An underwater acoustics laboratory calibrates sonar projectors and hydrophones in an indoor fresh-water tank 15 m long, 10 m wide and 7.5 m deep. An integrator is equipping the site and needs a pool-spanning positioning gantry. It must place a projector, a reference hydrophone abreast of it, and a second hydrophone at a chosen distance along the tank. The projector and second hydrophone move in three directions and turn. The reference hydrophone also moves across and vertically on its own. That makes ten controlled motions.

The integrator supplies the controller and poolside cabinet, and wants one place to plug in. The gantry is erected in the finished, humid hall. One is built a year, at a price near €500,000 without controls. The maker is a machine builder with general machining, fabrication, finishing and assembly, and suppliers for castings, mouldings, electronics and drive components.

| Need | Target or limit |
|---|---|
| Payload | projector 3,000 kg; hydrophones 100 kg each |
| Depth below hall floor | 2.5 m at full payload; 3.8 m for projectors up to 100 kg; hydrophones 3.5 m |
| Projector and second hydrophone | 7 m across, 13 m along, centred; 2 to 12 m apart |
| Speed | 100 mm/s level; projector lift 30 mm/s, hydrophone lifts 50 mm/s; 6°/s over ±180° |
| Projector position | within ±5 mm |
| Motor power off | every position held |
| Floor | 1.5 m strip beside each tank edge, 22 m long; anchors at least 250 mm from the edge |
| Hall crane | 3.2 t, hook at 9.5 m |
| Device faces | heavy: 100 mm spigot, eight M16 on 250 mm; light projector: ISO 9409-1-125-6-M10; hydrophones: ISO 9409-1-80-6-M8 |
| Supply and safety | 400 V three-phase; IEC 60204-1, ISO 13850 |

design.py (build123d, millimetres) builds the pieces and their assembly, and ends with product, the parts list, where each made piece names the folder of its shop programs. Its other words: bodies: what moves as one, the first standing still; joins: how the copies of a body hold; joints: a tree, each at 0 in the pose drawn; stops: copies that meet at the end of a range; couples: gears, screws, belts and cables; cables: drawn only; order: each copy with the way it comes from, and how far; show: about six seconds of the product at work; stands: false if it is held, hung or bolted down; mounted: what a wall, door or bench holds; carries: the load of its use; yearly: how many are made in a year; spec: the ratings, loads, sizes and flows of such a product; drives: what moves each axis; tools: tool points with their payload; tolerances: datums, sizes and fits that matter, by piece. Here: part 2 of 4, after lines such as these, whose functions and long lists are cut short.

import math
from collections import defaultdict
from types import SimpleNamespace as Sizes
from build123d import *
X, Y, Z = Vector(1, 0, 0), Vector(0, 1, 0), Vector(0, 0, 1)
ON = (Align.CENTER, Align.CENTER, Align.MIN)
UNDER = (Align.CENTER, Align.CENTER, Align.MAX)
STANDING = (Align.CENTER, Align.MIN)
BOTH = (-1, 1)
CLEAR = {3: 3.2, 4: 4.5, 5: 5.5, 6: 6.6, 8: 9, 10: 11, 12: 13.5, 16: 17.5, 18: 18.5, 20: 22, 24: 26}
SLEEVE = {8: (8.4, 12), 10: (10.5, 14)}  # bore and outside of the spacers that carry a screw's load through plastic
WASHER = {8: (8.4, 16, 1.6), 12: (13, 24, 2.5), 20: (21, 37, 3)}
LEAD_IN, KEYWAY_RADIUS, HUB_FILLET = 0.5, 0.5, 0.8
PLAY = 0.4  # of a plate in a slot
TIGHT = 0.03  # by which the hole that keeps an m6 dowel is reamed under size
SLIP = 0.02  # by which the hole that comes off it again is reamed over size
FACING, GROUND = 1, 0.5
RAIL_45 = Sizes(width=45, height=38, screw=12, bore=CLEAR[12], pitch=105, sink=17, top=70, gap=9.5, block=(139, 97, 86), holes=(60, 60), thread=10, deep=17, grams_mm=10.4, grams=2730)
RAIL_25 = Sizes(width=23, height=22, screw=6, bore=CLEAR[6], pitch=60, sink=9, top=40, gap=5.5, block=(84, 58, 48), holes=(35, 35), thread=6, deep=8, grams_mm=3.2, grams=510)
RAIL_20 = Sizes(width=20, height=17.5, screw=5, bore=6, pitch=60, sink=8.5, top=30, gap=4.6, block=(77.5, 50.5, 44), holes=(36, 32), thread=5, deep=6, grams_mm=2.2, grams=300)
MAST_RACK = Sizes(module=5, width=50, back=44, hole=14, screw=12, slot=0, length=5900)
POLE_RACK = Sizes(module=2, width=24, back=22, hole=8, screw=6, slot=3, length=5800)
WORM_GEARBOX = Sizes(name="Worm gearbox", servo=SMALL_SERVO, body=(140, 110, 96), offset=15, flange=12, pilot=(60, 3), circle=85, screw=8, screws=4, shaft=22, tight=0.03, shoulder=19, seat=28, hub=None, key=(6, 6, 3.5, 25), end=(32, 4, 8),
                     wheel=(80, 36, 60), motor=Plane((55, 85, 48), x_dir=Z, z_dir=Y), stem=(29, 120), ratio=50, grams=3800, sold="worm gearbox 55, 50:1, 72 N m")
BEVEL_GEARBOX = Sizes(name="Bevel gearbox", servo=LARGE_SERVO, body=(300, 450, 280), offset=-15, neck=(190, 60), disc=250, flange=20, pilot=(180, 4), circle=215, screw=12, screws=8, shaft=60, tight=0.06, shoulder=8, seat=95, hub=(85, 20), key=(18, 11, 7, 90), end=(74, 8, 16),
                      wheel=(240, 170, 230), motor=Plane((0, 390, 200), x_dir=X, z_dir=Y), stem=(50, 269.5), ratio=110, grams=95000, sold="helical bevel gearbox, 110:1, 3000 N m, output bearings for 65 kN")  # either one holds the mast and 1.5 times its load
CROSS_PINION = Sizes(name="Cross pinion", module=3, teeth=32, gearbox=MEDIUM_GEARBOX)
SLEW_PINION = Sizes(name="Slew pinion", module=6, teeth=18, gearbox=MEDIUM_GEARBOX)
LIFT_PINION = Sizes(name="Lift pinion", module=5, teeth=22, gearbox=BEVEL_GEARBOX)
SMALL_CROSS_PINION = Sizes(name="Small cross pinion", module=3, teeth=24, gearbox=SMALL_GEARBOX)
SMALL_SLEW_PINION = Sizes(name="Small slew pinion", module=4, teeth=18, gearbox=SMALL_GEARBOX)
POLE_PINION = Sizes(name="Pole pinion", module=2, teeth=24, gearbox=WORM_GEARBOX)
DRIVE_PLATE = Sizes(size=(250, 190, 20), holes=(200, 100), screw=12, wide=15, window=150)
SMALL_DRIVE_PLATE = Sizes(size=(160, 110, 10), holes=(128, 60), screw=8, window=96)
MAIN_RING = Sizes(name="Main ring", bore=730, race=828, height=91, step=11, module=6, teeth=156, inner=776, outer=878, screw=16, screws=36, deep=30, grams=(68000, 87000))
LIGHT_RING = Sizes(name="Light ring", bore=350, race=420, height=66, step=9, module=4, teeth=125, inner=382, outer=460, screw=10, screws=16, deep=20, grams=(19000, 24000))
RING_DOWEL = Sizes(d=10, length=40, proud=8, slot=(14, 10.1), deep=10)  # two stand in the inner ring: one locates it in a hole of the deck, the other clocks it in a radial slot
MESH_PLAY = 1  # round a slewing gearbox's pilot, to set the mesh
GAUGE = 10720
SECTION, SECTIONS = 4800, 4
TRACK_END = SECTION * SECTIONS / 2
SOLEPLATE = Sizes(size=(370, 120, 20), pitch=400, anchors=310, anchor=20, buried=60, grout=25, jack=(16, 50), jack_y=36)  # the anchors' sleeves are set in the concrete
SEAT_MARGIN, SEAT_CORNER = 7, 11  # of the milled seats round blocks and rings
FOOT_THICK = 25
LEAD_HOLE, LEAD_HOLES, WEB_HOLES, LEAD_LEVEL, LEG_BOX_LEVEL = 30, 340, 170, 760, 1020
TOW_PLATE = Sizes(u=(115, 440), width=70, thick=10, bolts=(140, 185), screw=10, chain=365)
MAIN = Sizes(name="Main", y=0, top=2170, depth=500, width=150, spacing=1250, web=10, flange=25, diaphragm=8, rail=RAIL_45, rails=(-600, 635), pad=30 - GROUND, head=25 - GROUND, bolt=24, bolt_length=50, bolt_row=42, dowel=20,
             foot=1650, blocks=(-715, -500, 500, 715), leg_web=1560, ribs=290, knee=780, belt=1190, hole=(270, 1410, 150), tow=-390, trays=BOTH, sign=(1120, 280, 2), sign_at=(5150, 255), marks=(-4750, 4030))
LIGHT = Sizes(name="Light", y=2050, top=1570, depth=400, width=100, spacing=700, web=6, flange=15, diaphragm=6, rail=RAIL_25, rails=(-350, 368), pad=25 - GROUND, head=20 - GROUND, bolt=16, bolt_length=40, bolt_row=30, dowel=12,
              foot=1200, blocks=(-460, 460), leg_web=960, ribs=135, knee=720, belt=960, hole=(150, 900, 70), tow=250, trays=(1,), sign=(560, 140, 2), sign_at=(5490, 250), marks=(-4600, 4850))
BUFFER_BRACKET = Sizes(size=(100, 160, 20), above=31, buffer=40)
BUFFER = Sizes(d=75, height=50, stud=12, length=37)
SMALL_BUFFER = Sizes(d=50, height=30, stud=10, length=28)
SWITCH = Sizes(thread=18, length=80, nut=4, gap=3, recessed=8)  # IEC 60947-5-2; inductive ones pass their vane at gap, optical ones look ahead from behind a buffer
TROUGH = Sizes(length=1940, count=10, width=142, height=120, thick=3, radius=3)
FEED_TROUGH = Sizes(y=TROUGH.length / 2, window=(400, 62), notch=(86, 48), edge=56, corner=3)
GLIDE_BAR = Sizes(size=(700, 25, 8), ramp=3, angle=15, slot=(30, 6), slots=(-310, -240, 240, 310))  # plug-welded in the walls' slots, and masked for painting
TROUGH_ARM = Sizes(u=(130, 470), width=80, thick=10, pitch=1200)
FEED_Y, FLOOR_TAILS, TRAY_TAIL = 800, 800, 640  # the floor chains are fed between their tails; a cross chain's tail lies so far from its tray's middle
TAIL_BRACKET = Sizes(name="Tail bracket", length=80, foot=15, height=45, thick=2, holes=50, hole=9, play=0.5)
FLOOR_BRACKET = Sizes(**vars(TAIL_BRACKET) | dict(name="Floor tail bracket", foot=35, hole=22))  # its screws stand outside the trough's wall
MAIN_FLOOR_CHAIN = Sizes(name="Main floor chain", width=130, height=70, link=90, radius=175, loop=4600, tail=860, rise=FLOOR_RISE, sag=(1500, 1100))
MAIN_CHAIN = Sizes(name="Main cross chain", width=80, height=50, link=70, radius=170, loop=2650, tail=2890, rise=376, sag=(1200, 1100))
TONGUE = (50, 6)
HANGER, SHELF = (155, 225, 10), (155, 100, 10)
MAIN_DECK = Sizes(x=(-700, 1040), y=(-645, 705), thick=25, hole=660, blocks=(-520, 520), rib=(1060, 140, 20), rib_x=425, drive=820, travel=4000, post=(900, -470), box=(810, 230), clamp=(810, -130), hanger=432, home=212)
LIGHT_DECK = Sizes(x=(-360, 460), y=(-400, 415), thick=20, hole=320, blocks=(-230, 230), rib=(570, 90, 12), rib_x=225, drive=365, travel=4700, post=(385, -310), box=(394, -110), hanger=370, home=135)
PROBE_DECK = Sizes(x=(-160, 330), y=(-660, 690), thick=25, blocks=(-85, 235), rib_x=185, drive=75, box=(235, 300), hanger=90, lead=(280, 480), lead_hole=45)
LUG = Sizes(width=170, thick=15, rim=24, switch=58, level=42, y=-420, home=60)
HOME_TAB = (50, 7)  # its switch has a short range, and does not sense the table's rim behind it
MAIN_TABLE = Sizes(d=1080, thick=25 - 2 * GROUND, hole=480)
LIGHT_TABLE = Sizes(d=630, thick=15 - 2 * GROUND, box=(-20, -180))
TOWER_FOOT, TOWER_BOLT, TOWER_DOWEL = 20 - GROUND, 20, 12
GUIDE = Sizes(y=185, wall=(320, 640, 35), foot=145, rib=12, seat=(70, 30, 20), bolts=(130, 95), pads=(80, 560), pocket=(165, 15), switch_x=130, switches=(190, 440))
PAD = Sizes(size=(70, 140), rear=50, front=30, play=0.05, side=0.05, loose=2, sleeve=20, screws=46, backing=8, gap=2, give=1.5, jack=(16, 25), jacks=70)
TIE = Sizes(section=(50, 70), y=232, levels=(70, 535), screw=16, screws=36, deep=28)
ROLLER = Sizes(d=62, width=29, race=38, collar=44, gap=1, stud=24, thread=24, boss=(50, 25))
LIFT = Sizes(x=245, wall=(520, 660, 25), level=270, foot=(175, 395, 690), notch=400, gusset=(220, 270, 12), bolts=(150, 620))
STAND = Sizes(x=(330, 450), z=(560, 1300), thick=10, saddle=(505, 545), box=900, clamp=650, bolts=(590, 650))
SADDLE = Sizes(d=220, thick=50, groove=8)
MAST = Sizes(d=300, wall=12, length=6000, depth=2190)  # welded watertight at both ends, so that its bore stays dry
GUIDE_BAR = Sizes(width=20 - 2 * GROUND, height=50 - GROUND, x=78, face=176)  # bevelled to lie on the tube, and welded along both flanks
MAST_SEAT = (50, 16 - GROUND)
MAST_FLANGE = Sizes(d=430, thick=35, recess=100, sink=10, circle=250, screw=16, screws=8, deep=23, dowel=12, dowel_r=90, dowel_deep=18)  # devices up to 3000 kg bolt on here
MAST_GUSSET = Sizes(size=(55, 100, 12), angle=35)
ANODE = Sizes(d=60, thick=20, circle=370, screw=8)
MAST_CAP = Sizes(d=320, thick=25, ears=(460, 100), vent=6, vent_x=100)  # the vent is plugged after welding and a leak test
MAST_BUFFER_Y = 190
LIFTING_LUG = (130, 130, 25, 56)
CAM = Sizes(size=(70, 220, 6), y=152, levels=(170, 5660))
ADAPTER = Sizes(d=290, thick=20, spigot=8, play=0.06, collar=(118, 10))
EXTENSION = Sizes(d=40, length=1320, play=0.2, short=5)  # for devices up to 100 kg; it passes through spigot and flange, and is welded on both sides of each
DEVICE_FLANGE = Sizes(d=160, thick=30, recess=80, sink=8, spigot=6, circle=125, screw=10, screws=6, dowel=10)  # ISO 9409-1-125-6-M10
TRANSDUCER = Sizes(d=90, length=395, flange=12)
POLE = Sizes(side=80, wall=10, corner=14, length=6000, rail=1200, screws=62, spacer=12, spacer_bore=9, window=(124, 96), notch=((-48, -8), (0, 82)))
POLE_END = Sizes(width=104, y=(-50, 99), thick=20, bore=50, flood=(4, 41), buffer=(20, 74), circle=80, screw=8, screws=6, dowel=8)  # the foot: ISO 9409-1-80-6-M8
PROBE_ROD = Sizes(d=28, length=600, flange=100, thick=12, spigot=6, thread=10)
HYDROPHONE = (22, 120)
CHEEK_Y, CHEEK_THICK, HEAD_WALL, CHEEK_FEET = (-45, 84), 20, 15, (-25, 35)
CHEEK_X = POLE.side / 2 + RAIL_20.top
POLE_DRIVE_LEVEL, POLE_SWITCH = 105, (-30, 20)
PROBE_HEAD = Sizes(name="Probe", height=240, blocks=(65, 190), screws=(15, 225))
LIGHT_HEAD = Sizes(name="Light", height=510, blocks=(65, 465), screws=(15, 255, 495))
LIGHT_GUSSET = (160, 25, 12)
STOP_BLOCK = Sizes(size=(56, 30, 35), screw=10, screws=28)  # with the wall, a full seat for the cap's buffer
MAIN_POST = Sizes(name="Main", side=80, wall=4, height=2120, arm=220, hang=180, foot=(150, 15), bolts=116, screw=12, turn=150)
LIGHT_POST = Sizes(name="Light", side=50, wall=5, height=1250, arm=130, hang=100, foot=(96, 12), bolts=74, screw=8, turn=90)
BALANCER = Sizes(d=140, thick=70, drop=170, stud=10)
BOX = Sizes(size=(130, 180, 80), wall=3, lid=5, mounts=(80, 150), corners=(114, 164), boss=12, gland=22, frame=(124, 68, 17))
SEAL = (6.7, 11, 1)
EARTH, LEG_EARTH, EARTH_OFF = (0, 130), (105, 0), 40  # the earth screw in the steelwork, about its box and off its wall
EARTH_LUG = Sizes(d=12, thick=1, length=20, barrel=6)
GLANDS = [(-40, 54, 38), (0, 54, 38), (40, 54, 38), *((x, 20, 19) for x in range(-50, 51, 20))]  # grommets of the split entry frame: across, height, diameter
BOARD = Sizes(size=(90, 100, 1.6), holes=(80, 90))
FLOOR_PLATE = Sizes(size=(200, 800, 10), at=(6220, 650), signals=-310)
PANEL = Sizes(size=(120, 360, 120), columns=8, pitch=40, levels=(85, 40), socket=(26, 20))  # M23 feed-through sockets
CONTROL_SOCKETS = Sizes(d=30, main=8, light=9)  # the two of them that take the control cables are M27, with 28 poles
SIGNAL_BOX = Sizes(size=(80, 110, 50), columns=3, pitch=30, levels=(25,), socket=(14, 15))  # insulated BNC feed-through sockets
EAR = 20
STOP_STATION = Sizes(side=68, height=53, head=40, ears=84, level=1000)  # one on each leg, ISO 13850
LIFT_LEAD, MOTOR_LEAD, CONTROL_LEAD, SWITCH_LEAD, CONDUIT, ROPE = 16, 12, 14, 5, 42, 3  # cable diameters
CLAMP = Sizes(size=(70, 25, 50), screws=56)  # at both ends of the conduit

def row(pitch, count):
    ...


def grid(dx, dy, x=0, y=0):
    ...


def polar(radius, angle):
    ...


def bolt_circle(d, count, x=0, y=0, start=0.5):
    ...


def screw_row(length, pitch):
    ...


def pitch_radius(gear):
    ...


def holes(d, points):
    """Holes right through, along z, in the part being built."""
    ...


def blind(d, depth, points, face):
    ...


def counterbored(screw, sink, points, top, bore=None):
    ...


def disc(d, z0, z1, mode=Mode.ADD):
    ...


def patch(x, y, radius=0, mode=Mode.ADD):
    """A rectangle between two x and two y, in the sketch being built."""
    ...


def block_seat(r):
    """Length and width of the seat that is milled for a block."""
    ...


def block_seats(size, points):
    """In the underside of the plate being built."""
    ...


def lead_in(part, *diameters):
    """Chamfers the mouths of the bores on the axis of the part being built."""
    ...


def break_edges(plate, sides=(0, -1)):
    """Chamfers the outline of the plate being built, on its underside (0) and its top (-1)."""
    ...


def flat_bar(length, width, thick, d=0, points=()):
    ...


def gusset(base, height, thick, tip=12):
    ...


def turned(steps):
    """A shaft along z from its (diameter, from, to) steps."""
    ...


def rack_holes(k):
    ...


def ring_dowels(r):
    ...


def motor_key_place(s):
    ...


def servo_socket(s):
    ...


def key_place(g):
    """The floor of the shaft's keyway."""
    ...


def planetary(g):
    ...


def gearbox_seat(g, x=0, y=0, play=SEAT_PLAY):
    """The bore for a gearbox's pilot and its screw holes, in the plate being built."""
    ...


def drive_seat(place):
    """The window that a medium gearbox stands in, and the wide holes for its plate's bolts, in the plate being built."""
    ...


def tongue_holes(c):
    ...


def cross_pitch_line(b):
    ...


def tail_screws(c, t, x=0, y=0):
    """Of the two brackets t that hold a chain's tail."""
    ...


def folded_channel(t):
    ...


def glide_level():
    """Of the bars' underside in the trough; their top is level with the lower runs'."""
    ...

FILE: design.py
def feed_openings():
    """Place along the feed trough, side, length and height of each; side -1 faces the connector panel."""
    feed = FEED_Y - FEED_TROUGH.y
    return [(feed, -1, *FEED_TROUGH.window), *((feed + x, side, *FEED_TROUGH.notch) for x in row(FLOOR_TAILS, 2) for side in BOTH)]


def glide_slots():
    return [(FEED_Y - FEED_TROUGH.y + x, glide_level() + GLIDE_BAR.size[2] / 2) for x in GLIDE_BAR.slots]


def make_feed_trough():
    t, f = TROUGH, FEED_TROUGH
    with BuildPart() as trough:
        add(folded_channel(t))
        for x, side, length, height in feed_openings():
            with BuildSketch(), Locations((x, side * t.width / 2)):
                RectangleRounded(length, t.width - 2 * f.edge, f.corner)
            extrude(amount=t.radius + t.thick, mode=Mode.SUBTRACT)
            with BuildSketch(Plane.XZ.offset(-side * t.width / 2)), Locations((x, 0)):
                RectangleRounded(length, 2 * height, f.corner)
            extrude(amount=t.thick, both=True, mode=Mode.SUBTRACT)
        with BuildSketch(Plane.XZ), Locations(*glide_slots()):
            SlotOverall(*GLIDE_BAR.slot)
        extrude(amount=t.width / 2, both=True, mode=Mode.SUBTRACT)
    return trough.part


def make_glide_bar():
    g = GLIDE_BAR
    length, width, thick = g.size
    half = [(length / 2, 0), (length / 2, thick - g.ramp), (length / 2 - g.ramp / math.tan(math.radians(g.angle)), thick)]
    with BuildPart() as bar:
        with BuildSketch(Plane.XZ):
            Polygon(*half, *[(-x, z) for x, z in reversed(half)], align=None)
        extrude(amount=width / 2, both=True)
    return bar.part


def make_trough_arm():
    a = TROUGH_ARM
    with BuildPart() as arm:
        with BuildSketch():
            patch(row(a.width, 2), a.u)
        extrude(amount=a.thick)
        holes(6, tail_screws(MAIN_FLOOR_CHAIN, FLOOR_BRACKET, 0, TOW_PLATE.chain))
    return arm.part


# ---------------------------------------------------------------- energy chains

def chain_line(c):
    """The pivots, from the moving end round the loop to the tail; the lower run lies on z = 0."""
    def height(x):
        if not c.sag:
            return c.rise
        rest, (first, last) = c.height + 2, c.sag
        ease = lambda t: (1 + math.cos(math.pi * min(t, 1) ** 0.8)) / 2
        return rest + (c.rise - rest) * ease(x / first) + (2 * c.radius - rest) * ease((c.loop - x) / last)

    fine = [Vector(-x, height(x)) for x in range(0, c.loop, 2)]
    fine += [Vector(-c.loop, c.radius) + Vector(polar(c.radius, 90 + a / 2)) for a in range(360)]
    fine += [Vector(x, 0) for x in range(-c.loop, c.tail, 2)]
    pivots = [fine[0]]
    for p in fine:
        if (p - pivots[-1]).length >= c.link:
            pivots.append(p)
    return [*pivots[:-1], Vector(c.tail, 0)]


def chain_length(c):
    """Both runs and the loop, in whole links."""
    pivots = chain_line(c)
    return c.link * round(sum((b - a).length for a, b in zip(pivots, pivots[1:])) / c.link)


def make_chain(c):
    pivots = chain_line(c)
    ways = [(b - a).normalized() for a, b in zip(pivots, pivots[1:])]
    across = [Vector(w.Y, -w.X) for w in ways]
    mitres = [(a + b).normalized() for a, b in zip([across[0], *across], [*across, across[-1]])]

    def links(side):
        points = []
        for a, b, w, n, m in zip(pivots, pivots[1:], ways, across, mitres):
            points += [a + m * side * 0.28 * c.height, a + w * 0.2 * c.link + n * side * c.height / 2, b - w * 0.2 * c.link + n * side * c.height / 2]
        return [*points, pivots[-1] + mitres[-1] * side * 0.28 * c.height]

    def channel(side):
        return [p + m * side * 0.38 * c.height for p, m in zip([pivots[0] - ways[0], *pivots[1:-1], pivots[-1] + ways[-1]], mitres)]

    def band(edge, width):
        return Plane.XZ.offset(-width / 2) * Face(Wire.make_polygon([*edge(1), *reversed(edge(-1))]))

    with BuildPart() as chain:
        extrude(band(links, c.width), amount=c.width, dir=-Y, clean=False)
        extrude(band(channel, c.width - 16), amount=c.width - 16, dir=-Y, clean=False, mode=Mode.SUBTRACT)
        with Locations((TONGUE[0] / 4, 0, c.rise - c.height / 2)):  # end bracket
            add(flat_bar(1.5 * TONGUE[0], c.width - 2, TONGUE[1], CLEAR[6], [(x - TONGUE[0] / 4, y) for x, y in tongue_holes(c)]), clean=False)
    return chain.part


def tail_bracket(t):
    """The chain lies toward -y."""
    with BuildPart() as bracket:
        Box(t.length, t.foot, t.thick, align=(Align.CENTER, Align.MIN, Align.MIN))
        Box(t.length, t.thick, t.height, align=(Align.CENTER, Align.MIN, Align.MIN))
        holes(CLEAR[6], [(x, t.hole) for x in row(t.holes, 2)])
    return bracket.part


def make_tail_bracket():
    return tail_bracket(TAIL_BRACKET)


def make_floor_tail_bracket():
    return tail_bracket(FLOOR_BRACKET)


def make_tow_hanger():
    return flat_bar(*HANGER)


def make_tow_shelf():
    return flat_bar(*SHELF, 6, [(x - SHELF[0] / 2, y) for x, y in tongue_holes(MAIN_CHAIN)])


# ---------------------------------------------------------------- carriages

def ride_height(b):
    """From a girder's top to the underside of a deck."""
    return b.rail.top - FACING


def deck_blocks(b, deck):
    return [(x, y) for x in deck.blocks for y in b.rails]


def block_screws(b, deck):
    return [p for block in deck_blocks(b, deck) for p in grid(*b.rail.holes, *block)]


def clamp_screws(x=0, y=0):
    return [(x + dx, y) for dx in row(CLAMP.screws, 2)]


def buffer_line(b):
    """The y of the cross buffers, beside the front girder."""
    return (b.width - b.spacing + BUFFER_BRACKET.size[0]) / 2


def switch_lead(rib):
    """From a rib's middle to the switch that passes over the buffer's bracket just before the rib strikes."""
    return rib[2] / 2 + BUFFER.height + 0.75 * BUFFER_BRACKET.size[2]


def box_screws(x, y, turn=0):
    return [(x + p.X, y + p.Y) for p in (Vector(BOX.mounts).rotate(Axis.Z, turn) * side / 2 for side in BOTH)]


def box_seat(x, y, turn=0, earth=EARTH):
    """The tapped holes for a junction box and for its earth screw."""
    stud = Vector(earth).rotate(Axis.Z, turn)
    return [*box_screws(x, y, turn), (x + stud.X, y + stud.Y)]


def post_bolts(p, x=0, y=0, turn=0):
    return [(x + v.X, y + v.Y) for v in (Vector(q).rotate(Axis.Z, turn) for q in grid(p.bolts, p.bolts))]


def slew_centre(ring, gear):
    return -pitch_radius(ring) - pitch_radius(gear)


def ring_seat(deck, ring, gear):
    """The centre hole, the ring's milled seat, dowel hole, slot and bolt circle and the slewing drive's seat, in the deck being built."""
    locating, clocking = ring_dowels(ring)
    Hole(deck.hole / 2)
    disc(ring.race + 2 * SEAT_MARGIN, deck.thick - FACING, deck.thick, Mode.SUBTRACT)
    holes(RING_DOWEL.d + SLIP, [locating])
    with BuildSketch(Plane.XY.offset(deck.thick - FACING)) as slot, Locations(clocking):
        SlotOverall(*RING_DOWEL.slot, rotation=90)
    extrude(slot.sketch, amount=-RING_DOWEL.deep, mode=Mode.SUBTRACT)
    holes(CLEAR[ring.screw], bolt_circle(ring.inner, ring.screws))
    gearbox_seat(gear.gearbox, slew_centre(ring, gear), play=MESH_PLAY)


def small_drive_seat(x, y):
    p = SMALL_DRIVE_PLATE
    with BuildSketch() as window, Locations((x, y)):
        RectangleRounded(p.window, p.window, 10)
    extrude(window.sketch, amount=FOOT_THICK, mode=Mode.SUBTRACT)
    holes(p.screw, grid(*p.holes, x, y))


def cheek_feet():
    return [(side * (CHEEK_X + CHEEK_THICK / 2), y) for side in BOTH for y in CHEEK_FEET]


def pole_seat():
    """The window for a pole, with a notch for its rack; the foot's buffer lands beside the notch."""
    with BuildSketch() as window:
        RectangleRounded(*POLE.window, 10)
        patch(*POLE.notch, 6)
    extrude(window.sketch, amount=FOOT_THICK, mode=Mode.SUBTRACT)
    holes(CLEAR[8], cheek_feet())


def make_main_deck():
    d = MAIN_DECK
    with BuildPart() as deck:
        with BuildSketch():
            patch(d.x, d.y, 10)
        extrude(amount=d.thick)
        break_edges(deck)
        drive_seat(Pos(d.drive, cross_pitch_line(MAIN) - pitch_radius(CROSS_PINION)))
        ring_seat(d, MAIN_RING, SLEW_PINION)
        holes(CLEAR[RAIL_45.thread], block_screws(MAIN, d))
        holes(MAIN_POST.screw, post_bolts(MAIN_POST, *d.post, MAIN_POST.turn))
        holes(CLEAR[SWITCH.thread], [(d.rib_x + switch_lead(d.rib), buffer_line(MAIN))])
        holes(6, box_seat(*d.box) + clamp_screws(*d.clamp))
        block_seats(block_seat(RAIL_45), deck_blocks(MAIN, d))
    return deck.part


def make_light_deck():
    d = LIGHT_DECK
    with BuildPart() as deck:
        with BuildSketch():
            patch(d.x, d.y, 5)
        extrude(amount=d.thick)
        break_edges(deck)
        ring_seat(d, LIGHT_RING, SMALL_SLEW_PINION)
        small_drive_seat(d.drive, cross_pitch_line(LIGHT) - pitch_radius(SMALL_CROSS_PINION))
        counterbored(RAIL_25.thread, RAIL_25.thread, block_screws(LIGHT, d), d.thick)
        holes(LIGHT_POST.screw, post_bolts(LIGHT_POST, *d.post, LIGHT_POST.turn))
        holes(CLEAR[SWITCH.thread], [(side * (d.rib_x + switch_lead(d.rib)), buffer_line(LIGHT)) for side in BOTH])
        holes(6, box_seat(*d.box, 180))
        block_seats(block_seat(RAIL_25), deck_blocks(LIGHT, d))
    return deck.part


def make_probe_deck():
    d = PROBE_DECK
    with BuildPart() as deck:
        with BuildSketch():
            patch(d.x, d.y, 10)
        extrude(amount=d.thick)
        break_edges(deck)
        pole_seat()
        small_drive_seat(d.drive, cross_pitch_line(MAIN) - pitch_radius(SMALL_CROSS_PINION))
        holes(CLEAR[RAIL_45.thread], block_screws(MAIN, d))
        holes(CLEAR[SWITCH.thread], [(d.rib_x - switch_lead(MAIN_DECK.rib), buffer_line(MAIN))])
        holes(d.lead_hole, [d.lead])
        holes(6, box_seat(*d.box, 180))
        block_seats(block_seat(RAIL_45), deck_blocks(MAIN, d))
    return deck.part


def rib_hole(deck):
    """Its y and z, from the deck's top."""
    return deck.hole / 2 + 40, -deck.thick - deck.rib[1] / 2


def deck_rib(deck):
    length, depth, thick = deck.rib
    with BuildPart() as rib:
        with BuildSketch() as outline:
            Rectangle(length, depth, align=(Align.CENTER, Align.MAX))
            chamfer(outline.vertices().group_by(Axis.Y)[0], depth / 10)
        extrude(amount=thick)
        holes(LEAD_HOLE, [(rib_hole(deck)[0], -depth / 2)])
    return rib.part


def make_main_deck_rib():
    return deck_rib(MAIN_DECK)


def make_light_deck_rib():
    return deck_rib(LIGHT_DECK)


def lug(width, level, bores, rim=LUG.rim):
    """An upright plate with a row of holes, each (diameter, x)."""
    with BuildPart() as plate:
        with BuildSketch() as outline:
            Rectangle(width, level + rim, align=STANDING)
            fillet(outline.vertices().group_by(Axis.Y)[-1], 15)
        extrude(amount=LUG.thick)
        for d, x in bores:
            holes(d, [(x, level)])
    return plate.part


def home_level(ring, table):
    return ring.height - FACING + table.thick / 2


def make_stop_lug():
    return lug(LUG.width, LUG.level, [(BUFFER.stud, 0), (CLEAR[SWITCH.thread], LUG.switch)], LUG.level)


def make_main_home_lug():
    return lug(LUG.home, home_level(MAIN_RING, MAIN_TABLE), [(CLEAR[SWITCH.thread], 0)])


def make_light_home_lug():
    return lug(LUG.home, home_level(LIGHT_RING, LIGHT_TABLE), [(CLEAR[SWITCH.thread], 0)])


def table_outline(table, home):
    width, proud = HOME_TAB
    with BuildSketch() as outline:
        Circle(table.d / 2)
        Rectangle(table.d / 2 + proud, width, rotation=home, align=(Align.MIN, Align.CENTER))
    return outline.sketch


def guide_bolts():
    return [(x, GUIDE.y + GUIDE.bolts[1]) for x in row(GUIDE.bolts[0], 2)]


def lift_bolts():
    return grid(*LIFT.bolts, sum(LIFT.foot[:2]) / 2)


def tower_bolts():
    return [(side * x, side * y) for side in BOTH for x, y in guide_bolts() + lift_bolts()]


def lift_dowels(side=1):
    return [(side * sum(LIFT.foot[:2]) / 2, y) for y in row(LIFT.bolts[1], 2)]


def make_main_table():
    with BuildPart() as table:
        extrude(table_outline(MAIN_TABLE, MAIN_DECK.home), amount=MAIN_TABLE.thick)
        Hole(MAIN_TABLE.hole / 2)
        holes(MAIN_RING.screw, bolt_circle(MAIN_RING.outer, MAIN_RING.screws))
        holes(TOWER_BOLT, tower_bolts())
        holes(TOWER_DOWEL - TIGHT, lift_dowels(-1) + lift_dowels(1))
    return table.part


def make_light_table():
    with BuildPart() as table:
        extrude(table_outline(LIGHT_TABLE, LIGHT_DECK.home), amount=LIGHT_TABLE.thick)
        pole_seat()
        holes(LIGHT_RING.screw, bolt_circle(LIGHT_RING.outer, LIGHT_RING.screws))
        holes(6, box_seat(*LIGHT_TABLE.box, 90))
    return table.part


# ---------------------------------------------------------------- tower

BAR_SLOPE = math.degrees(math.asin(2 * GUIDE_BAR.x / MAST.d))  # of the tube under a guide bar
MAST_PITCH_Y = (MAST_RACK.module - MAST_RACK.back) / 2
PAD_SEAT = GUIDE.y + GUIDE.pocket[1]
PAD_FLOOR = PAD_SEAT - GUIDE_BAR.face - PAD.play
PAD_PACKING = PAD.gap + PAD.backing  # behind a front pad
LIFT_Y = MAST_PITCH_Y - pitch_radius(LIFT_PINION)
ROLLER_Y = MAST_PITCH_Y + MAST_RACK.back + ROLLER.d / 2
WRAP = SADDLE.d / 2 - SADDLE.groove + CLAMP.size[2] / 2  # radius of the conduit round its saddle


def pad_places():
    return [(side * GUIDE_BAR.x, z) for side in BOTH for z in GUIDE.pads]


def pad_jacks():
    return [(x, z + dz) for x, z in pad_places() for dz in row(PAD.jacks, 2)]


def pad_pockets():
    """Size and middles; each pocket runs out at an end of the wall."""
    length = GUIDE.pocket[0] + 2 * SEAT_CORNER
    return (PAD.size[0] + 2 * PAD.side, length), grid(2 * GUIDE_BAR.x, GUIDE.wall[1] - 2 * GUIDE.pocket[0] + length, 0, GUIDE.wall[1] / 2)


def guide_pad(side_play, height, packing=0):
    screws = [(x, 0) for x in row(PAD.screws, 2)]
    with BuildPart() as pad:
        Box(*PAD.size, height, align=ON)
        with Locations((0, 0, PAD_FLOOR - packing)):
            Box(GUIDE_BAR.width + 2 * side_play, PAD.size[1], height, align=ON, mode=Mode.SUBTRACT)
        holes(SLEEVE[8][1], screws)
        blind(WASHER[8][1] + 1, height + packing - PAD.sleeve + PAD.give * bool(packing), screws, Plane.XY.offset(height))
    return pad.part


def make_guide_pad():
    return guide_pad(PAD.loose, PAD.rear)


def make_locating_pad():
    return guide_pad(PAD.side, PAD.rear)


def make_pressure_pad():
    return guide_pad(PAD.loose, PAD.front, PAD_PACKING)


def make_pad_backing():
    return flat_bar(PAD.size[0] - 2 * PAD.loose, PAD.size[1], PAD.backing, SLEEVE[8][1], [(x, 0) for x in row(PAD.screws, 2)])


def make_buffer_seat():
    return flat_bar(*GUIDE.seat)


def guide_clamping_holes():
    # they hold a guide wall while its pockets are milled
    return grid(GUIDE.bolts[0], GUIDE.pocket[0], 0, GUIDE.wall[1] / 2)


def make_guide_wall():
    (width, height, thick), (pocket, middles) = GUIDE.wall, pad_pockets()
    with BuildPart() as wall:
        Box(width, height, thick, align=(Align.CENTER, Align.MIN, Align.MIN))
        with BuildSketch(Plane.XY.offset(thick)), Locations(*middles):
            RectangleRounded(*pocket, SEAT_CORNER)
        extrude(amount=-GUIDE.pocket[1], mode=Mode.SUBTRACT)
        holes(8, [(x + dx, z) for x, z in pad_places() for dx in row(PAD.screws, 2)])
        holes(PAD.jack[0], pad_jacks())
        holes(CLEAR[SWITCH.thread], [(-GUIDE.switch_x, z) for z in GUIDE.switches])
        holes(CLEAR[8], guide_clamping_holes())
    return wall.part


def tie_screws():
    return [(side * TIE.y, z + dz) for side in BOTH for z in TIE.levels for dz in row(TIE.screws, 2)]


def make_tower_tie():
    length = LIFT.x - GUIDE.wall[0] / 2
    with BuildPart() as tie:
        Box(*TIE.section, length, align=ON)
        blind(TIE.screw, TIE.deep, [(0, z) for z in row(TIE.screws, 2)], Plane.XY.offset(length))
    return tie.part


def make_roller_boss():
    with BuildPart() as boss:
        disc(ROLLER.boss[0], 0, ROLLER.boss[1])
        Hole(ROLLER.stud / 2)
    return boss.part


def make_guide_foot():
    with BuildPart() as foot:
        with BuildSketch():
            patch(row(GUIDE.wall[0], 2), (0, GUIDE.foot))
        extrude(amount=TOWER_FOOT)
        holes(CLEAR[TOWER_BOLT], [(x, y - GUIDE.y) for x, y in guide_bolts()])
    return foot.part


def make_guide_rib():
    return gusset(GUIDE.foot - GUIDE.wall[2], GUIDE.wall[1], GUIDE.rib, tip=25)


def clamping_holes():
    # they hold a lift wall while its seat is milled
    return bolt_circle(BEVEL_GEARBOX.circle, 4, LIFT_Y, LIFT.level - TOWER_FOOT)


def lift_wall(side):
    width, height, thick = LIFT.wall
    with BuildPart() as wall:
        Box(width, height, thick, align=(Align.CENTER, Align.MIN, Align.MIN))
        gearbox_seat(BEVEL_GEARBOX, LIFT_Y, LIFT.level - TOWER_FOOT)
        holes(CLEAR[8], clamping_holes())
        holes(CLEAR[TIE.screw], [(y, z - TOWER_FOOT) for y, z in tie_screws()])
        holes(ROLLER.stud, [(ROLLER_Y, LIFT.level - TOWER_FOOT)])
        if side > 0:  # for the cable stand
            blind(10, 20, [(z - TOWER_FOOT, 0) for z in STAND.bolts], Plane((-width / 2, 0, thick / 2), x_dir=Y, z_dir=-X))
    return wall.part


def make_left_lift_wall():
    return lift_wall(-1)


def make_right_lift_wall():
    return lift_wall(1)


def make_lift_foot():
    near, far, length = LIFT.foot
    with BuildPart() as foot:
        with BuildSketch():
            patch((near - LIFT.x, far - LIFT.x), row(length, 2), 10)
            patch((-LIFT.x, -10), row(LIFT.notch, 2), 20, Mode.SUBTRACT)  # the rack passes here
        extrude(amount=TOWER_FOOT)
        holes(CLEAR[TOWER_BOLT], [(x - LIFT.x, y) for x, y in lift_bolts()])
        holes(TOWER_DOWEL, [(x - LIFT.x, y) for x, y in lift_dowels()])
    return foot.part


def make_lift_gusset():
    base, height, thick = LIFT.gusset
    near = LIFT.foot[0] - LIFT.x
    with BuildPart() as plate:
        with BuildSketch():
            Polygon((near, 0), (near + base, 0), (near + base, 20), (LIFT.wall[2] + 25, height), (-5, height), (near, 20), align=None)
        extrude(amount=thick)
    return plate.part


def make_cable_stand():
    s = STAND
    with BuildPart() as stand:
        with BuildSketch():
            patch(s.x, s.z, 5)
            patch((LIFT.x - 5, s.x[1]), (s.z[0], s.bolts[1] + 25), 5)
            with Locations(s.saddle):
                Circle(SADDLE.d / 2 - SADDLE.groove)
        extrude(amount=s.thick)
        holes(CLEAR[10], [(LIFT.x + LIFT.wall[2] / 2, z) for z in s.bolts])
        holes(10, [s.saddle])
        holes(6, box_seat(sum(s.x) / 2, s.box) + clamp_screws(s.saddle[0] - WRAP, s.clamp))
    return stand.part


def saddle_profile():
    """The rim as (radius, height)."""
    rim, root, t = SADDLE.d / 2, SADDLE.d / 2 - SADDLE.groove, SADDLE.thick
    return [(root, 0), (root, t - 6 - SADDLE.groove), (rim, t - 6), (rim, t - 2), (rim - 2, t)]


def make_cable_saddle():
    with BuildPart() as saddle:
        with BuildSketch(Plane.XZ):
            Polygon((0, 0), *saddle_profile(), (0, SADDLE.thick), align=None)
        revolve()
        Hole(SLEEVE[10][1] / 2)
    return saddle.part


# ---------------------------------------------------------------- mast

def make_mast_tube():
    with BuildPart() as tube:
        disc(MAST.d, 0, MAST.length)
        Hole(MAST.d / 2 - MAST.wall)
    return tube.part


def bar_bevel():
    """The y at which the bevel, which touches the tube under the bar's middle, leaves the bar's underside."""
    rise = MAST.d / 2 * math.cos(math.radians(BAR_SLOPE)) - GUIDE_BAR.face + GUIDE_BAR.height
    return rise / math.tan(math.radians(BAR_SLOPE))


def make_guide_bar():
    with BuildPart() as bar:
        Box(MAST_RACK.length, GUIDE_BAR.width, GUIDE_BAR.height, align=ON)
        split(bisect_by=Plane((0, bar_bevel(), 0), z_dir=Z.rotate(Axis.X, -BAR_SLOPE)))
    return bar.part

def make_mast_rack_seat():
    return flat_bar(MAST_RACK.length, *MAST_SEAT, MAST_RACK.screw, [(x, y - MAST_PITCH_Y) for x, y in rack_holes(MAST_RACK)])


def make_mast_flange():
    """Its face is on top, so it is fitted upside down."""
    f = MAST_FLANGE
    face = Plane.XY.offset(f.thick)
    with BuildPart() as flange:
        disc(f.d, 0, f.thick)
        blind(f.recess, f.sink, [(0, 0)], face)  # H7
        blind(f.screw, f.deep, bolt_circle(f.circle, f.screws), face)
        blind(f.dowel - TIGHT, f.dowel_deep, [(f.dowel_r, 0)], face)
        with Locations((f.dowel_r, 0, f.thick - f.dowel_deep)):  # the drill's point
            Cone(0, f.dowel / 2 - 0.15, 0.29 * f.dowel, align=UNDER, mode=Mode.SUBTRACT)
        holes(BUFFER.stud, [(0, side * MAST_BUFFER_Y) for side in BOTH])
        holes(ANODE.screw, bolt_circle(ANODE.circle, 4))
    return flange.part


def make_mast_gusset():
    return gusset(*MAST_GUSSET.size)


def make_anode():
    with BuildPart() as anode:
        disc(ANODE.d, 0, ANODE.thick)
        fillet(anode.edges().sort_by(Axis.Z)[-1], ANODE.thick / 2)
        Hole(CLEAR[ANODE.screw] / 2)
    return anode.part


def make_mast_cap():
    c = MAST_CAP
    with BuildPart() as cap:
        with BuildSketch():
            Circle(c.d / 2)
            RectangleRounded(*c.ears, 15, rotation=90)
        extrude(amount=c.thick)
        holes(c.vent, [(c.vent_x, 0)])
        holes(BUFFER.stud, [(0, side * MAST_BUFFER_Y) for side in BOTH])
    return cap.part


def make_lifting_lug():
    width, height, thick, eye = LIFTING_LUG
    with BuildPart() as lug:
        with BuildSketch() as outline:
            Rectangle(width, height, align=STANDING)
            fillet(outline.vertices().group_by(Axis.Y)[-1], eye)
        extrude(amount=thick)
        holes(eye, [(0, height - width / 2)])
    return lug.part


def make_limit_vane():
    return flat_bar(*CAM.size)


def make_adapter():
    a, f = ADAPTER, MAST_FLANGE
    with BuildPart() as adapter:
        disc(a.d, 0, a.thick)
        Hole((f.recess + PLAY) / 2)
        holes(CLEAR[f.screw], bolt_circle(f.circle, f.screws))
        holes(f.dowel + SLIP, [(f.dowel_r, 0)])
    return adapter.part


def make_adapter_spigot():
    a, (collar, thick) = ADAPTER, ADAPTER.collar
    with BuildPart() as spigot:
        disc(collar, 0, thick)
        disc(MAST_FLANGE.recess - a.play, 0, thick + a.thick + a.spigot)
        chamfer(spigot.edges().sort_by(Axis.Z)[-1], 2 * LEAD_IN)
        Hole((EXTENSION.d + EXTENSION.play) / 2)
        lead_in(spigot, EXTENSION.d + EXTENSION.play)
    return spigot.part


def rod_sockets():
    """How far the extension rod reaches into the spigot and into the device flange."""
    return ADAPTER.collar[1] + ADAPTER.thick + ADAPTER.spigot - EXTENSION.short, DEVICE_FLANGE.thick - DEVICE_FLANGE.sink - EXTENSION.short


def make_extension_rod():
    return turned([(EXTENSION.d, 0, EXTENSION.length + sum(rod_sockets()))])


def make_device_flange():
    f = DEVICE_FLANGE
    with BuildPart() as flange:
        disc(f.d, 0, f.thick)
        disc(f.recess, f.thick - f.sink, f.thick, Mode.SUBTRACT)
        chamfer(flange.edges().group_by(Axis.Z)[-1], LEAD_IN)
        Hole((EXTENSION.d + EXTENSION.play) / 2)
        lead_in(flange, EXTENSION.d + EXTENSION.play)
        holes(f.screw, bolt_circle(f.circle, f.screws))
        holes(f.dowel - TIGHT, [(f.circle / 2, 0)])
    return flange.part


def make_transducer():
    t, f = TRANSDUCER, DEVICE_FLANGE
    with BuildPart() as transducer:
        disc(t.d, -t.length, 0)
        fillet(transducer.edges().sort_by(Axis.Z)[0], t.d / 3)
        disc(f.d, -t.flange, 0)
        disc(f.recess - ADAPTER.play, 0, f.spigot)
        chamfer(transducer.edges().sort_by(Axis.Z)[-1], LEAD_IN)
        holes(f.dowel + SLIP, [(f.circle / 2, 0)])
        holes(CLEAR[f.screw], bolt_circle(f.circle, f.screws))
    return transducer.part


# ---------------------------------------------------------------- poles and their heads

POLE_PITCH_X = POLE_RACK.back - POLE.side / 2
POLE_DRIVE_X = POLE_PITCH_X + pitch_radius(POLE_PINION)


def octagon(side, corner):
    a, b = side / 2, side / 2 - corner
    return [(a, -b), (a, b), (b, a), (-b, a), (-a, b), (-a, -b), (-b, -a), (b, -a)]


def pole_section():
    """Outline and hollow of the extrusion; its full corners take the end plates' screws."""
    return octagon(POLE.side, 1), octagon(POLE.side - 2 * POLE.wall, POLE.corner)


def make_pole():
    outline, hollow = pole_section()
    half, middle = POLE.side / 2, POLE.length / 2
    with BuildPart() as pole:
        with BuildSketch():
            Polygon(*outline, align=None)
            Polygon(*hollow, align=None, mode=Mode.SUBTRACT)
        extrude(amount=POLE.length)
        for side in BOTH:
            blind(RAIL_20.screw, POLE.wall + 1, [(z, 0) for z in screw_row(POLE.length, RAIL_20.pitch)], Plane((side * half, 0, middle), x_dir=Z, z_dir=X * side))
            blind(6, 16, grid(POLE.screws, POLE.screws), Plane((0, 0, middle + side * middle), x_dir=X, z_dir=Z * side))
        blind(POLE_RACK.screw, 13, rack_holes(POLE_RACK), Plane((POLE_PITCH_X, half, middle), x_dir=Z, z_dir=Y))
    return pole.part


def make_rack_spacer():
    return flat_bar(POLE_RACK.length, 2 * POLE_RACK.hole, POLE.spacer, POLE.spacer_bore, [(x, 0) for x, _ in rack_holes(POLE_RACK)])


def pole_end(foot):
    """Both end plates have their counterbores on top, so the foot is fitted upside down."""
    e = POLE_END
    with BuildPart() as plate:
        with BuildSketch():
            patch(row(e.width, 2), e.y, 12)
        extrude(amount=e.thick)
        Hole(e.bore / 2)
        counterbored(6, 8, grid(POLE.screws, POLE.screws), e.thick)
        holes(SMALL_BUFFER.stud, [(-e.buffer[0] if foot else e.buffer[0], e.buffer[1])])
        if foot:
            holes(e.screw, bolt_circle(e.circle, e.screws, start=0))
            holes(e.dowel - TIGHT, [(0, e.circle / 2)])
    return plate.part


def make_pole_cap():
    return pole_end(foot=False)


def make_pole_foot():
    return pole_end(foot=True)


def make_probe_flange():
    p, e = PROBE_ROD, POLE_END
    with BuildPart() as flange:
        disc(p.flange, 0, p.thick)
        disc(e.bore - ADAPTER.play, 0, p.thick + p.spigot)
        chamfer(flange.edges().sort_by(Axis.Z)[-1], LEAD_IN)
        holes(CLEAR[e.screw], bolt_circle(e.circle, e.screws, start=0))
        holes(e.dowel + SLIP, [(0, e.circle / 2)])
        holes(e.flood[0], bolt_circle(e.flood[1], 10))  # the pole floods through these
    return flange.part


def make_probe_rod():
    with BuildPart() as rod:
        disc(PROBE_ROD.d, 0, PROBE_ROD.length)
        disc(PROBE_ROD.thread, 0, 2 * PROBE_ROD.thread, Mode.SUBTRACT)
    return rod.part


def make_hydrophone():
    d, length = HYDROPHONE
    with BuildPart() as hydrophone:
        disc(d, -length, 0)
        fillet(hydrophone.edges().sort_by(Axis.Z)[0], d / 3)
        disc(PROBE_ROD.thread, 0, 1.5 * PROBE_ROD.thread)
    return hydrophone.part


def cheek_screws(h):
    return [p for z in h.blocks for p in grid(*reversed(RAIL_20.holes), 0, z)]


def cheek(h):
    with BuildPart() as plate:
        with BuildSketch():
            patch(CHEEK_Y, (0, h.height))
        extrude(amount=CHEEK_THICK)
        holes(CLEAR[RAIL_20.thread], cheek_screws(h))
        blind(8, 18, [(y, 0) for y in CHEEK_FEET], Plane((0, 0, CHEEK_THICK / 2), x_dir=X, z_dir=-Y))
        blind(8, 18, [(z, 0) for z in h.screws], Plane((CHEEK_Y[1], 0, CHEEK_THICK / 2), x_dir=Y, z_dir=X))
    return plate.part


def wall_screws(h):
    return [(side * (CHEEK_X + CHEEK_THICK / 2), z) for side in BOTH for z in h.screws]


def wall_switches(h):
    """They look at the rack's flank, and drop out where it ends."""
    x, z = POLE_SWITCH
    return [(x, z), (x, h.height - z)]


def stop_block_screws(h):
    return [(POLE_END.buffer[0] + dx, h.height - STOP_BLOCK.size[1] / 2) for dx in row(STOP_BLOCK.screws, 2)]


def make_stop_block():
    return flat_bar(*STOP_BLOCK.size, STOP_BLOCK.screw, [(x, 0) for x in row(STOP_BLOCK.screws, 2)])


def head_wall(h):
    with BuildPart() as wall:
        Box(2 * (CHEEK_X + CHEEK_THICK), h.height, HEAD_WALL, align=(Align.CENTER, Align.MIN, Align.MIN))
        gearbox_seat(WORM_GEARBOX, POLE_DRIVE_X, POLE_DRIVE_LEVEL)
        holes(CLEAR[8], wall_screws(h))
        holes(CLEAR[STOP_BLOCK.screw], stop_block_screws(h))
        holes(CLEAR[SWITCH.thread], wall_switches(h))
    return wall.part


def make_probe_cheek():
    return cheek(PROBE_HEAD)


def make_light_cheek():
    return cheek(LIGHT_HEAD)


def make_probe_head_wall():
    return head_wall(PROBE_HEAD)


def make_light_head_wall():
    return head_wall(LIGHT_HEAD)


def make_cheek_gusset():
    base, tip, thick = LIGHT_GUSSET
    return gusset(base, LIGHT_HEAD.height, thick, tip)


# ---------------------------------------------------------------- cable posts

def mitred_tube(p, length):
    """Square tube along z; the mitre passes through the axis at length and falls toward +x."""
    with BuildPart() as tube:
        with BuildSketch():
            Rectangle(p.side, p.side)
            Rectangle(p.side - 2 * p.wall, p.side - 2 * p.wall, mode=Mode.SUBTRACT)
        extrude(amount=length + p.side)
        split(bisect_by=Plane((0, 0, length), z_dir=X + Z), keep=Keep.BOTTOM)
    return tube.part


def post_arm(p):
    with BuildPart() as arm:
        add(mitred_tube(p, p.arm))
        blind(CLEAR[BALANCER.stud], p.side, [(0, 0)], Plane((p.side / 2, 0, p.arm - p.hang), z_dir=X))
    return arm.part


def post_foot(p):
    side, thick = p.foot
    with BuildPart() as foot:
        with BuildSketch():
            RectangleRounded(side, side, 10)
        extrude(amount=thick)
        holes(CLEAR[p.screw], post_bolts(p))
    return foot.part


def make_main_post():
    return mitred_tube(MAIN_POST, MAIN_POST.height)


def make_light_post():
    return mitred_tube(LIGHT_POST, LIGHT_POST.height)


def make_main_post_arm():
    return post_arm(MAIN_POST)


def make_light_post_arm():
    return post_arm(LIGHT_POST)


def make_main_post_foot():
    return post_foot(MAIN_POST)


def make_light_post_foot():
    return post_foot(LIGHT_POST)


def make_balancer():
    """It hangs from z = 0 by its stud."""
    b = BALANCER
    with BuildPart() as balancer:
        with Locations((0, 0, -b.drop)):
            Cylinder(b.d / 2, b.thick, rotation=(90, 0, 0))
        fillet(balancer.edges().filter_by(GeomType.CIRCLE), 20)
        disc(2 * b.stud, -b.drop - b.d / 2 - 20, 0)
        disc(b.stud, 0, MAIN_POST.side + 1.5 * b.stud)
    return balancer.part


# ---------------------------------------------------------------- electrics

def gland(k):
    x, z, _ = GLANDS[k]
    return Plane((x, -BOX.size[1] / 2 - BOX.gland, z), z_dir=-Y)


def make_junction_box():
    width, length, height = BOX.size
    with BuildPart() as box:
        with BuildSketch():
            RectangleRounded(width, length, 8)
        extrude(amount=height)
        with BuildSketch(Plane.XY.offset(BOX.wall)):
            Rectangle(width - 2 * BOX.wall, length - 2 * BOX.wall)
            with Locations(*grid(*BOX.corners)):
                Rectangle(12, 12, mode=Mode.SUBTRACT)
        extrude(amount=height, mode=Mode.SUBTRACT)
        with Locations(*grid(*BOARD.holes)):
            Cylinder(3.5, BOX.boss, align=ON)
        with Locations((0, -length / 2, height / 2 + 1)):
            Box(BOX.frame[0], BOX.frame[2], BOX.frame[1], align=(Align.CENTER, Align.MAX, Align.CENTER))
        for k, (_, _, d) in enumerate(GLANDS):
            with BuildSketch(gland(k)):
                Circle(d / 2)
            extrude(amount=-BOX.gland)
        blind(3, 8, grid(*BOARD.holes), Plane.XY.offset(BOX.boss))
        blind(4, 12, grid(*BOX.corners), Plane.XY.offset(height))
        holes(CLEAR[6], box_screws(0, 0))
    return box.part


def make_junction_box_lid():
    with BuildPart() as lid:
        with BuildSketch():
            RectangleRounded(*BOX.size[:2], 8)
        extrude(amount=BOX.lid)
        holes(CLEAR[4], grid(*BOX.corners))
    return lid.part


def make_cable_bush(wall, hole=LEAD_HOLE):
    with BuildPart() as bush:
        disc(hole + 0.4, -wall, 0)
        disc(hole + 8, 0, 2)
        Hole((hole - 5) / 2)
    return bush.part


def make_conduit_clamp():
    with BuildPart() as clamp:
        Box(*CLAMP.size, align=ON)
        with Locations((0, 0, CLAMP.size[2] / 2)):
            Cylinder(CONDUIT / 2, CLAMP.size[1], rotation=(90, 0, 0), mode=Mode.SUBTRACT)
        holes(CLEAR[6], clamp_screws())
    return clamp.part


def sockets(p, side=-1):
    """Column by column; side -1 faces the track, and side 1 the cabinet or the measuring rack."""
    return [Plane((side * (p.size[0] / 2 + p.socket[1]), y, z), z_dir=X * side) for y in row(p.pitch, p.columns) for z in p.levels]


def ear_screws(p, y=0):
    return [(0, y + dy) for dy in row(p.size[1] + EAR, 2)]


def socket_box(p, control=()):
    width, length, height = p.size
    with BuildPart() as box:
        with BuildSketch():
            RectangleRounded(width, length, 8)
        extrude(amount=height)
        Box(2 * EAR, length + 2 * EAR, BOX.wall, align=ON)
        with Locations(*sockets(p), *sockets(p, 1)):
            Cylinder(p.socket[0] / 2, p.socket[1], align=UNDER)
        for k in control:
            with Locations(sockets(p)[k], sockets(p, 1)[k]):
                Cylinder(CONTROL_SOCKETS.d / 2, p.socket[1], align=UNDER)
        holes(CLEAR[6], ear_screws(p))
    return box.part


def make_connector_panel():
    return socket_box(PANEL, (CONTROL_SOCKETS.main, CONTROL_SOCKETS.light))


def make_signal_box():
    return socket_box(SIGNAL_BOX)


def make_sealing_washer():
    bore, outside, thick = SEAL
    with BuildPart() as washer:
        disc(outside, 0, thick)
        Hole(bore / 2)
    return washer.part


def make_earth_lug():
    e = EARTH_LUG
    with BuildPart() as terminal:
        disc(e.d, 0, e.thick)
        Box(e.length, e.barrel, e.thick, align=(Align.MIN, Align.CENTER, Align.MIN))
        with Locations((e.length, 0)):
            Box(e.length / 2, e.barrel, e.barrel, align=(Align.MAX, Align.CENTER, Align.MIN))
        Hole(CLEAR[6] / 2)
    return terminal.part


def make_switch_board():
    return flat_bar(*BOARD.size, CLEAR[3], grid(*BOARD.holes))


def stop_screws(x=0, y=0):
    return [(x + dx, y) for dx in row(STOP_STATION.ears, 2)]


def make_stop_station():
    s = STOP_STATION
    with BuildPart() as station:
        with BuildSketch():
            RectangleRounded(s.side, s.side, 6)
        extrude(amount=s.height)
        Box(s.ears + 14, 20, BOX.wall, align=ON)
        disc(22, s.height, s.height + 22)
        disc(s.head, s.height + 22, s.height + 36)
        holes(CLEAR[6], stop_screws())
    return station.part


def make_floor_plate():
    with BuildPart() as plate:
        with BuildSketch():
            RectangleRounded(*FLOOR_PLATE.size[:2], 10)
        extrude(amount=FLOOR_PLATE.size[2])
        holes(6, ear_screws(PANEL, FEED_Y - FLOOR_PLATE.at[1]) + ear_screws(SIGNAL_BOX, FLOOR_PLATE.signals))
    return plate.part


# ================================================================ where every copy lies, and the order in which it goes in

places, bodies = defaultdict(list), defaultdict(list)
joins, joints, couples, drives, cables, earths = [], [], [], [], [], []
fasteners = {}
WETTED = ("mast", "probe pole", "light pole")


def at(x=0, y=0, z=0, up=Z, along=None):
    """The place whose z axis is up and whose x axis is along."""
    return Plane((x, y, z), x_dir=along or (Y if abs(up.X) > 0.5 else X), z_dir=up).location


def place_of(copy):
    piece, _, number = copy.rpartition("-")
    return places[piece][int(number) - 1]


def point_in(frame, point=(0, 0, 0)):
    return (frame * Pos(point)).position


def way_in(frame, way):
    return point_in(frame, way) - frame.position


def listed(vector):
    return [round(v, 4) for v in vector]


def copies_of(*pieces):
    return [f"{piece}-{k + 1}" for piece in pieces for k in range(len(places[piece]))]


def spots(points, z=0, up=Z, frame=Pos()):
    return [frame * at(x, y, z, up) for x, y in points]


def standard(piece, sold):
    fasteners[piece] = {"bought": sold}
    return piece


def cap_screw(d, length):
    return standard(f"Cap screw M{d}x{length}", f"ISO4762 M{d}x{length}")


def bolt(d, length):
    return standard(f"Bolt M{d}x{length}", f"ISO4017 M{d}x{length}")


def set_screw(d, length):
    return standard(f"Set screw M{d}x{length}", f"ISO4026 M{d}x{length}")


def stainless(piece):
    name = f"Stainless {piece[0].lower()}{piece[1:]}"
    fasteners[name] = fasteners[piece] | {"material": "stainless steel 316", "finish": "stainless steel"}
    return name


def key(unit):
    width, height, _, length = unit.key
    return f"Key {width}x{height}x{length}"


class Bench:
    """A sub-assembly: where it lies, the link that it moves with, and the steps that build it."""

    def __init__(self, name, body, frame):
        self.name, self.body, self.frame, self.steps = name, body, frame, []

    def aside(self, name, place=Pos(), body=None):
        return Bench(name, body or self.body, self.frame * place)

    def copy(self, piece, place, body=None):
        if piece in fasteners and (body or self.body) in WETTED:
            piece = stainless(piece)
        places[piece].append(self.frame * place)
        name = f"{piece}-{len(places[piece])}"
        bodies[body or self.body].append(name)
        return name

    def step(self, copies, way, travel):
        self.steps.append({"put": copies, "from": listed(way_in(self.frame, way)), "travel": travel} if self.steps else {"put": copies})

    def put(self, piece, *where, way=None, travel=60, weld=(), body=None, singly=False):
        """Copies come in along their own z axis, unless a way is given."""
        copies = [self.copy(piece, place, body) for place in where]
        for batch in [[copy] for copy in copies] if singly else [list(copies)]:
            self.step(batch, way or way_in(where[0], Z), travel)
        joins.extend([copy, other, "weld"] for copy in copies for other in weld)
        return copies

    def screw(self, piece, where, body=None, singly=False):
        return self.put(piece, *where, travel=int(piece.rpartition("x")[2]) + 25, body=body, singly=singly)

    def bolt_with_washer(self, d, length, where):
        self.put(standard(f"Washer M{d}", f"ISO7089 M{d}"), *where, travel=20, singly=True)
        self.screw(bolt(d, length), [place * Pos(Z * WASHER[d][2]) for place in where], singly=True)

    def dowel(self, d, length, where, tight_in, body=None):
        for pin in self.put(standard(f"Dowel {d}x{length}", f"ISO2338 {d}x{length}"), *where, body=body):
            joins.append([pin, tight_in, "press"])

    def mount(self, other, way=Z, travel=400):
        self.steps.append({"group": other.name, "steps": other.steps})
        self.step(["@" + other.name], way, travel)


def fit_switch(bench, nose, reach, wall, piece="Limit switch"):
    """Two nuts clamp it to a wall, from which its sensing face stands out by reach."""
    [switch] = bench.put(piece, nose, travel=SWITCH.length + 10)
    bench.put("Switch nut", nose * Pos(Z * (reach + wall)), travel=SWITCH.length)
    bench.put("Switch nut", nose * at(z=reach, up=-Z), travel=reach + 10)
    return Sizes(body=bench.body, place=place_of(switch) * Pos(Z * SWITCH.length))


def fit_buffer(bench, place, wall):
    [buffer] = bench.put("Buffer", place)
    bench.put(standard(f"Nut M{BUFFER.stud}", f"ISO4032 M{BUFFER.stud}"), place * at(z=-wall, up=-Z), travel=30)
    return buffer


def fit_bush(bench, place, wall, holder):
    joins.append([*bench.put(f"Cable bush {wall}", place, travel=wall + 10), holder, "press"])


def fit_clamp(bench, place):
    bench.put("Conduit clamp", place)
    bench.screw(cap_screw(6, 60), spots(clamp_screws(), CLAMP.size[2], frame=place))


def fit_tail_brackets(bench, c, t, place, way=Z):
    """They come from above (Z), or each from its own side (Y)."""
    for seat in (place * half_turn(side) * Pos(0, c.width / 2 + t.play) for side in BOTH):
        bench.put(t.name, seat, way=way_in(seat, way))
    bench.screw(cap_screw(6, 12), spots(tail_screws(c, t), t.thick, frame=place))


def fit_box(bench, place, earth=EARTH):
    bench.put("Junction box", place, travel=150)
    bench.put("Sealing washer", *spots(box_screws(0, 0), BOX.wall, frame=place), travel=100)
    bench.screw(cap_screw(6, 12), spots(box_screws(0, 0), BOX.wall + SEAL[2], frame=place))
    lug_seat = place * at(*earth, along=Z.cross(Vector(earth)))
    bench.put("Earth lug", lug_seat)
    bench.screw(cap_screw(6, 10), [lug_seat * Pos(Z * EARTH_LUG.thick)])
    earths.append(bench.aside("earth", lug_seat))
    bench.put("Switch board", place * Pos(Z * BOX.boss), travel=100)
    bench.screw(cap_screw(3, 8), spots(grid(*BOARD.holes), BOX.boss + BOARD.size[2], frame=place))
    bench.put("Junction box lid", place * Pos(Z * BOX.size[2]))
    bench.screw(cap_screw(4, 12), spots(grid(*BOX.corners), BOX.size[2] + BOX.lid, frame=place))
    return [Sizes(body=bench.body, place=bench.frame * place * gland(k).location) for k in range(len(GLANDS))]


def fit_gearbox(bench, name, joint, place, p, wall, mate, moving):
    """A gearbox on a plate of thickness wall, its pinion in mesh with mate.
    moving: the way in which the joint carries the pinion along its rack, or the slewing ring that it turns."""
    g, here, there = p.gearbox, bench.frame * place, place_of(mate)
    shaft, rotor, axis = f"{name} pinion", f"{name} rotor", way_in(bench.frame * place, Z)
    if isinstance(moving, Vector):
        rolled = point_in(there.inverse(), here.position).X / pitch_radius(p)
        tooth = way_in(there, polar(1, -90 - math.degrees(rolled)))
        ratio = math.degrees(way_in(there, Y).cross(moving).dot(axis) / pitch_radius(p))
    else:
        tooth, ratio = -way_in(there, X), -moving.teeth / p.teeth * axis.Z
    tooth = way_in(here.inverse(), tooth)
    clocked = place * Rot(Z=math.degrees(math.atan2(tooth.Y, tooth.X)) % (360 / p.teeth))
    end, motor = clocked * at(z=-g.shoulder - g.seat, up=-Z), place * g.motor.location
    case = [bench.copy(f"{g.name} {part}", place) for part in (("case", "adapter") if planetary(g) else ("case",))]
    output, hub = bench.copy(f"{g.name} output", clocked, shaft), bench.copy(f"{g.name} input", motor, rotor)
    bench.step([*case, output, hub], way_in(place, Z), g.shoulder + g.seat + 40)
    length, circle = 5 * ((wall + g.flange - 1) // 5), bolt_circle(g.circle, g.screws)
    if planetary(g):  # screwed from its own side, so that it lifts out with its pinion
        for x, y in circle:
            path = [listed(axis * (length + 25)), listed(way_in(here, Y * y))]
            bench.steps.append({"put": [bench.copy(cap_screw(g.screw, length), place * at(x, y, g.flange))], "path": path})
    else:
        bench.screw(bolt(g.screw, length), spots(circle, -wall, -Z, place))
    bench.put(key(g), clocked * key_place(g).location, travel=12, body=shaft)
    [gear] = bench.put(p.name, clocked * at(z=-g.shoulder, up=-Z), travel=g.seat + 20, body=shaft)
    joins.append([gear, output, "press"])
    bench.put(f"{g.servo.name.split()[0]} end washer", end, body=shaft)
    bench.screw(bolt(g.end[2], 5 * g.end[2] // 2), [end * Pos(Z * g.end[1])], shaft)
    joints.append({"name": shaft, "type": "hinge", "on": bench.body, "moves": shaft, "at": listed(here.position), "axis": listed(axis)})
    joints.append({"name": rotor, "type": "hinge", "on": bench.body, "moves": rotor, "at": listed(point_in(bench.frame * motor)), "axis": listed(way_in(bench.frame * motor, Z))})
    couples.append({"follows": shaft, "drive": joint, "ratio": round(ratio, 8), "between": [gear, mate]})
    couples.append({"follows": rotor, "drive": shaft, "ratio": g.ratio, "between": [hub, output], "unit": True})
    return Sizes(name=name, servo=g.servo, place=bench.frame * motor, rotor=rotor)


def fit_motor(bench, gearbox, turn=0):
    s, place = gearbox.servo, bench.frame.inverse() * gearbox.place * Rot(Z=turn)
    motor = Bench(f"{gearbox.name} motor", bench.body, gearbox.place)
    fixed = [motor.copy(f"{s.name} {part}", Rot(Z=turn)) for part in ("stator", "brake", "encoder")]
    rotor = motor.copy(f"{s.name} rotor", Pos(), gearbox.rotor)
    motor.step([*fixed, rotor], Z, 0)
    motor.put(key(s), motor_key_place(s).location, travel=12, body=gearbox.rotor)
    bench.mount(motor, way_in(place, Z), s.shaft[1] + 20)
    bench.put(cap_screw(s.screw, s.bolt), *spots(bolt_circle(s.circle, 4), s.flange, frame=place), travel=s.body + s.brake + s.encoder + s.bolt, singly=True)
    return Sizes(body=bench.body, place=bench.frame * place * servo_socket(s).location, by=[fixed[0], rotor])


def fit_drive_plate(bench, place, thick):
    """Under a foot or deck of that thickness, whose underside is place."""
    bench.put("Drive plate", place * at(up=-Z), travel=100)
    bench.bolt_with_washer(DRIVE_PLATE.screw, 45, spots(grid(*DRIVE_PLATE.holes), thick, frame=place))


def fit_small_drive_plate(bench, place):
    bench.put("Small drive plate", place)
    bench.bolt_with_washer(SMALL_DRIVE_PLATE.screw, 25, spots(grid(*SMALL_DRIVE_PLATE.holes), SMALL_DRIVE_PLATE.size[2], frame=place))


def fit_rail(bench, name, r, length, place, blocks, screw_length):
    """blocks: (body, distance along the rail) of each. They are slid aside for the screws that they cover."""
    def covered(x):
        return any(abs(x - middle) < r.block[0] / 2 + r.screw for _, middle in blocks)

    rail, *riders = bench.copy(f"{name} rail", place), *(bench.copy(f"{name} block", place * Pos(X * x), body) for body, x in blocks)
    bench.step([rail, *riders], way_in(place, Z), 150)
    free, hidden = ([x for x in screw_row(length, r.pitch) if covered(x) == under] for under in (False, True))
    for batch in filter(None, (free, hidden)):
        bench.screw(cap_screw(r.screw, screw_length), spots([(x, 0) for x in batch], r.height - r.sink, frame=place))
    if hidden:
        slide = next(s for s in range(0, length, r.pitch) if not any(covered(x - s) for x in hidden))
        bench.steps[-1]["aside"] = dict.fromkeys(riders, listed(way_in(bench.frame * place, X * slide)))


def fit_rack(bench, name, k, place, screw_length):
    [rack] = bench.put(name, place, travel=150)
    bench.screw(cap_screw(k.screw, screw_length), spots(rack_holes(k), k.width - k.screw - 1, frame=place))
    return rack


def hand(side):
    return "right" if side > 0 else "left"


def half_turn(side):
    return Rot(Z=90 - 90 * side)


def track_place(side):
    return half_turn(side) * Pos(GAUGE / 2, 0)


def fit_trough(track, beams):
    """It lies on arms between the soleplates; two of those under the feed trough hold the chains' tails."""
    base, tails = SOLEPLATE.size[2], [FEED_Y + y for y in row(FLOOR_TAILS, 2)]

    def arm(y):
        return track.put("Trough arm", at(0, y, base - TROUGH_ARM.thick, along=-Y), way=-Z, weld=[beams[int((y + TRACK_END) // SECTION)]])[0]

    for middle in row(TROUGH.length, TROUGH.count):
        place = at(TOW_PLATE.chain, middle, base, along=Y)
        under = [SOLEPLATE.pitch * round((middle + y) / SOLEPLATE.pitch) for y in row(TROUGH_ARM.pitch, 2)]
        if middle == FEED_TROUGH.y:
            bench = track.aside("feed trough", place)
            trough = bench.put("Feed trough", at(), weld=[arm(y) for y in sorted({*under, *tails})])
            bars = [(FEED_Y - middle, y) for y in row(TROUGH.width - 2 * TROUGH.thick - GLIDE_BAR.size[1], 2)]
            bench.put("Glide bar", *spots(bars, glide_level()), travel=TROUGH.height, weld=trough)
            track.mount(bench)
        else:
            track.put("Floor trough", place, weld=[arm(y) for y in under])
    for y in tails:
        fit_tail_brackets(track, MAIN_FLOOR_CHAIN, FLOOR_BRACKET, at(TOW_PLATE.chain, y, base, along=Y), Y)
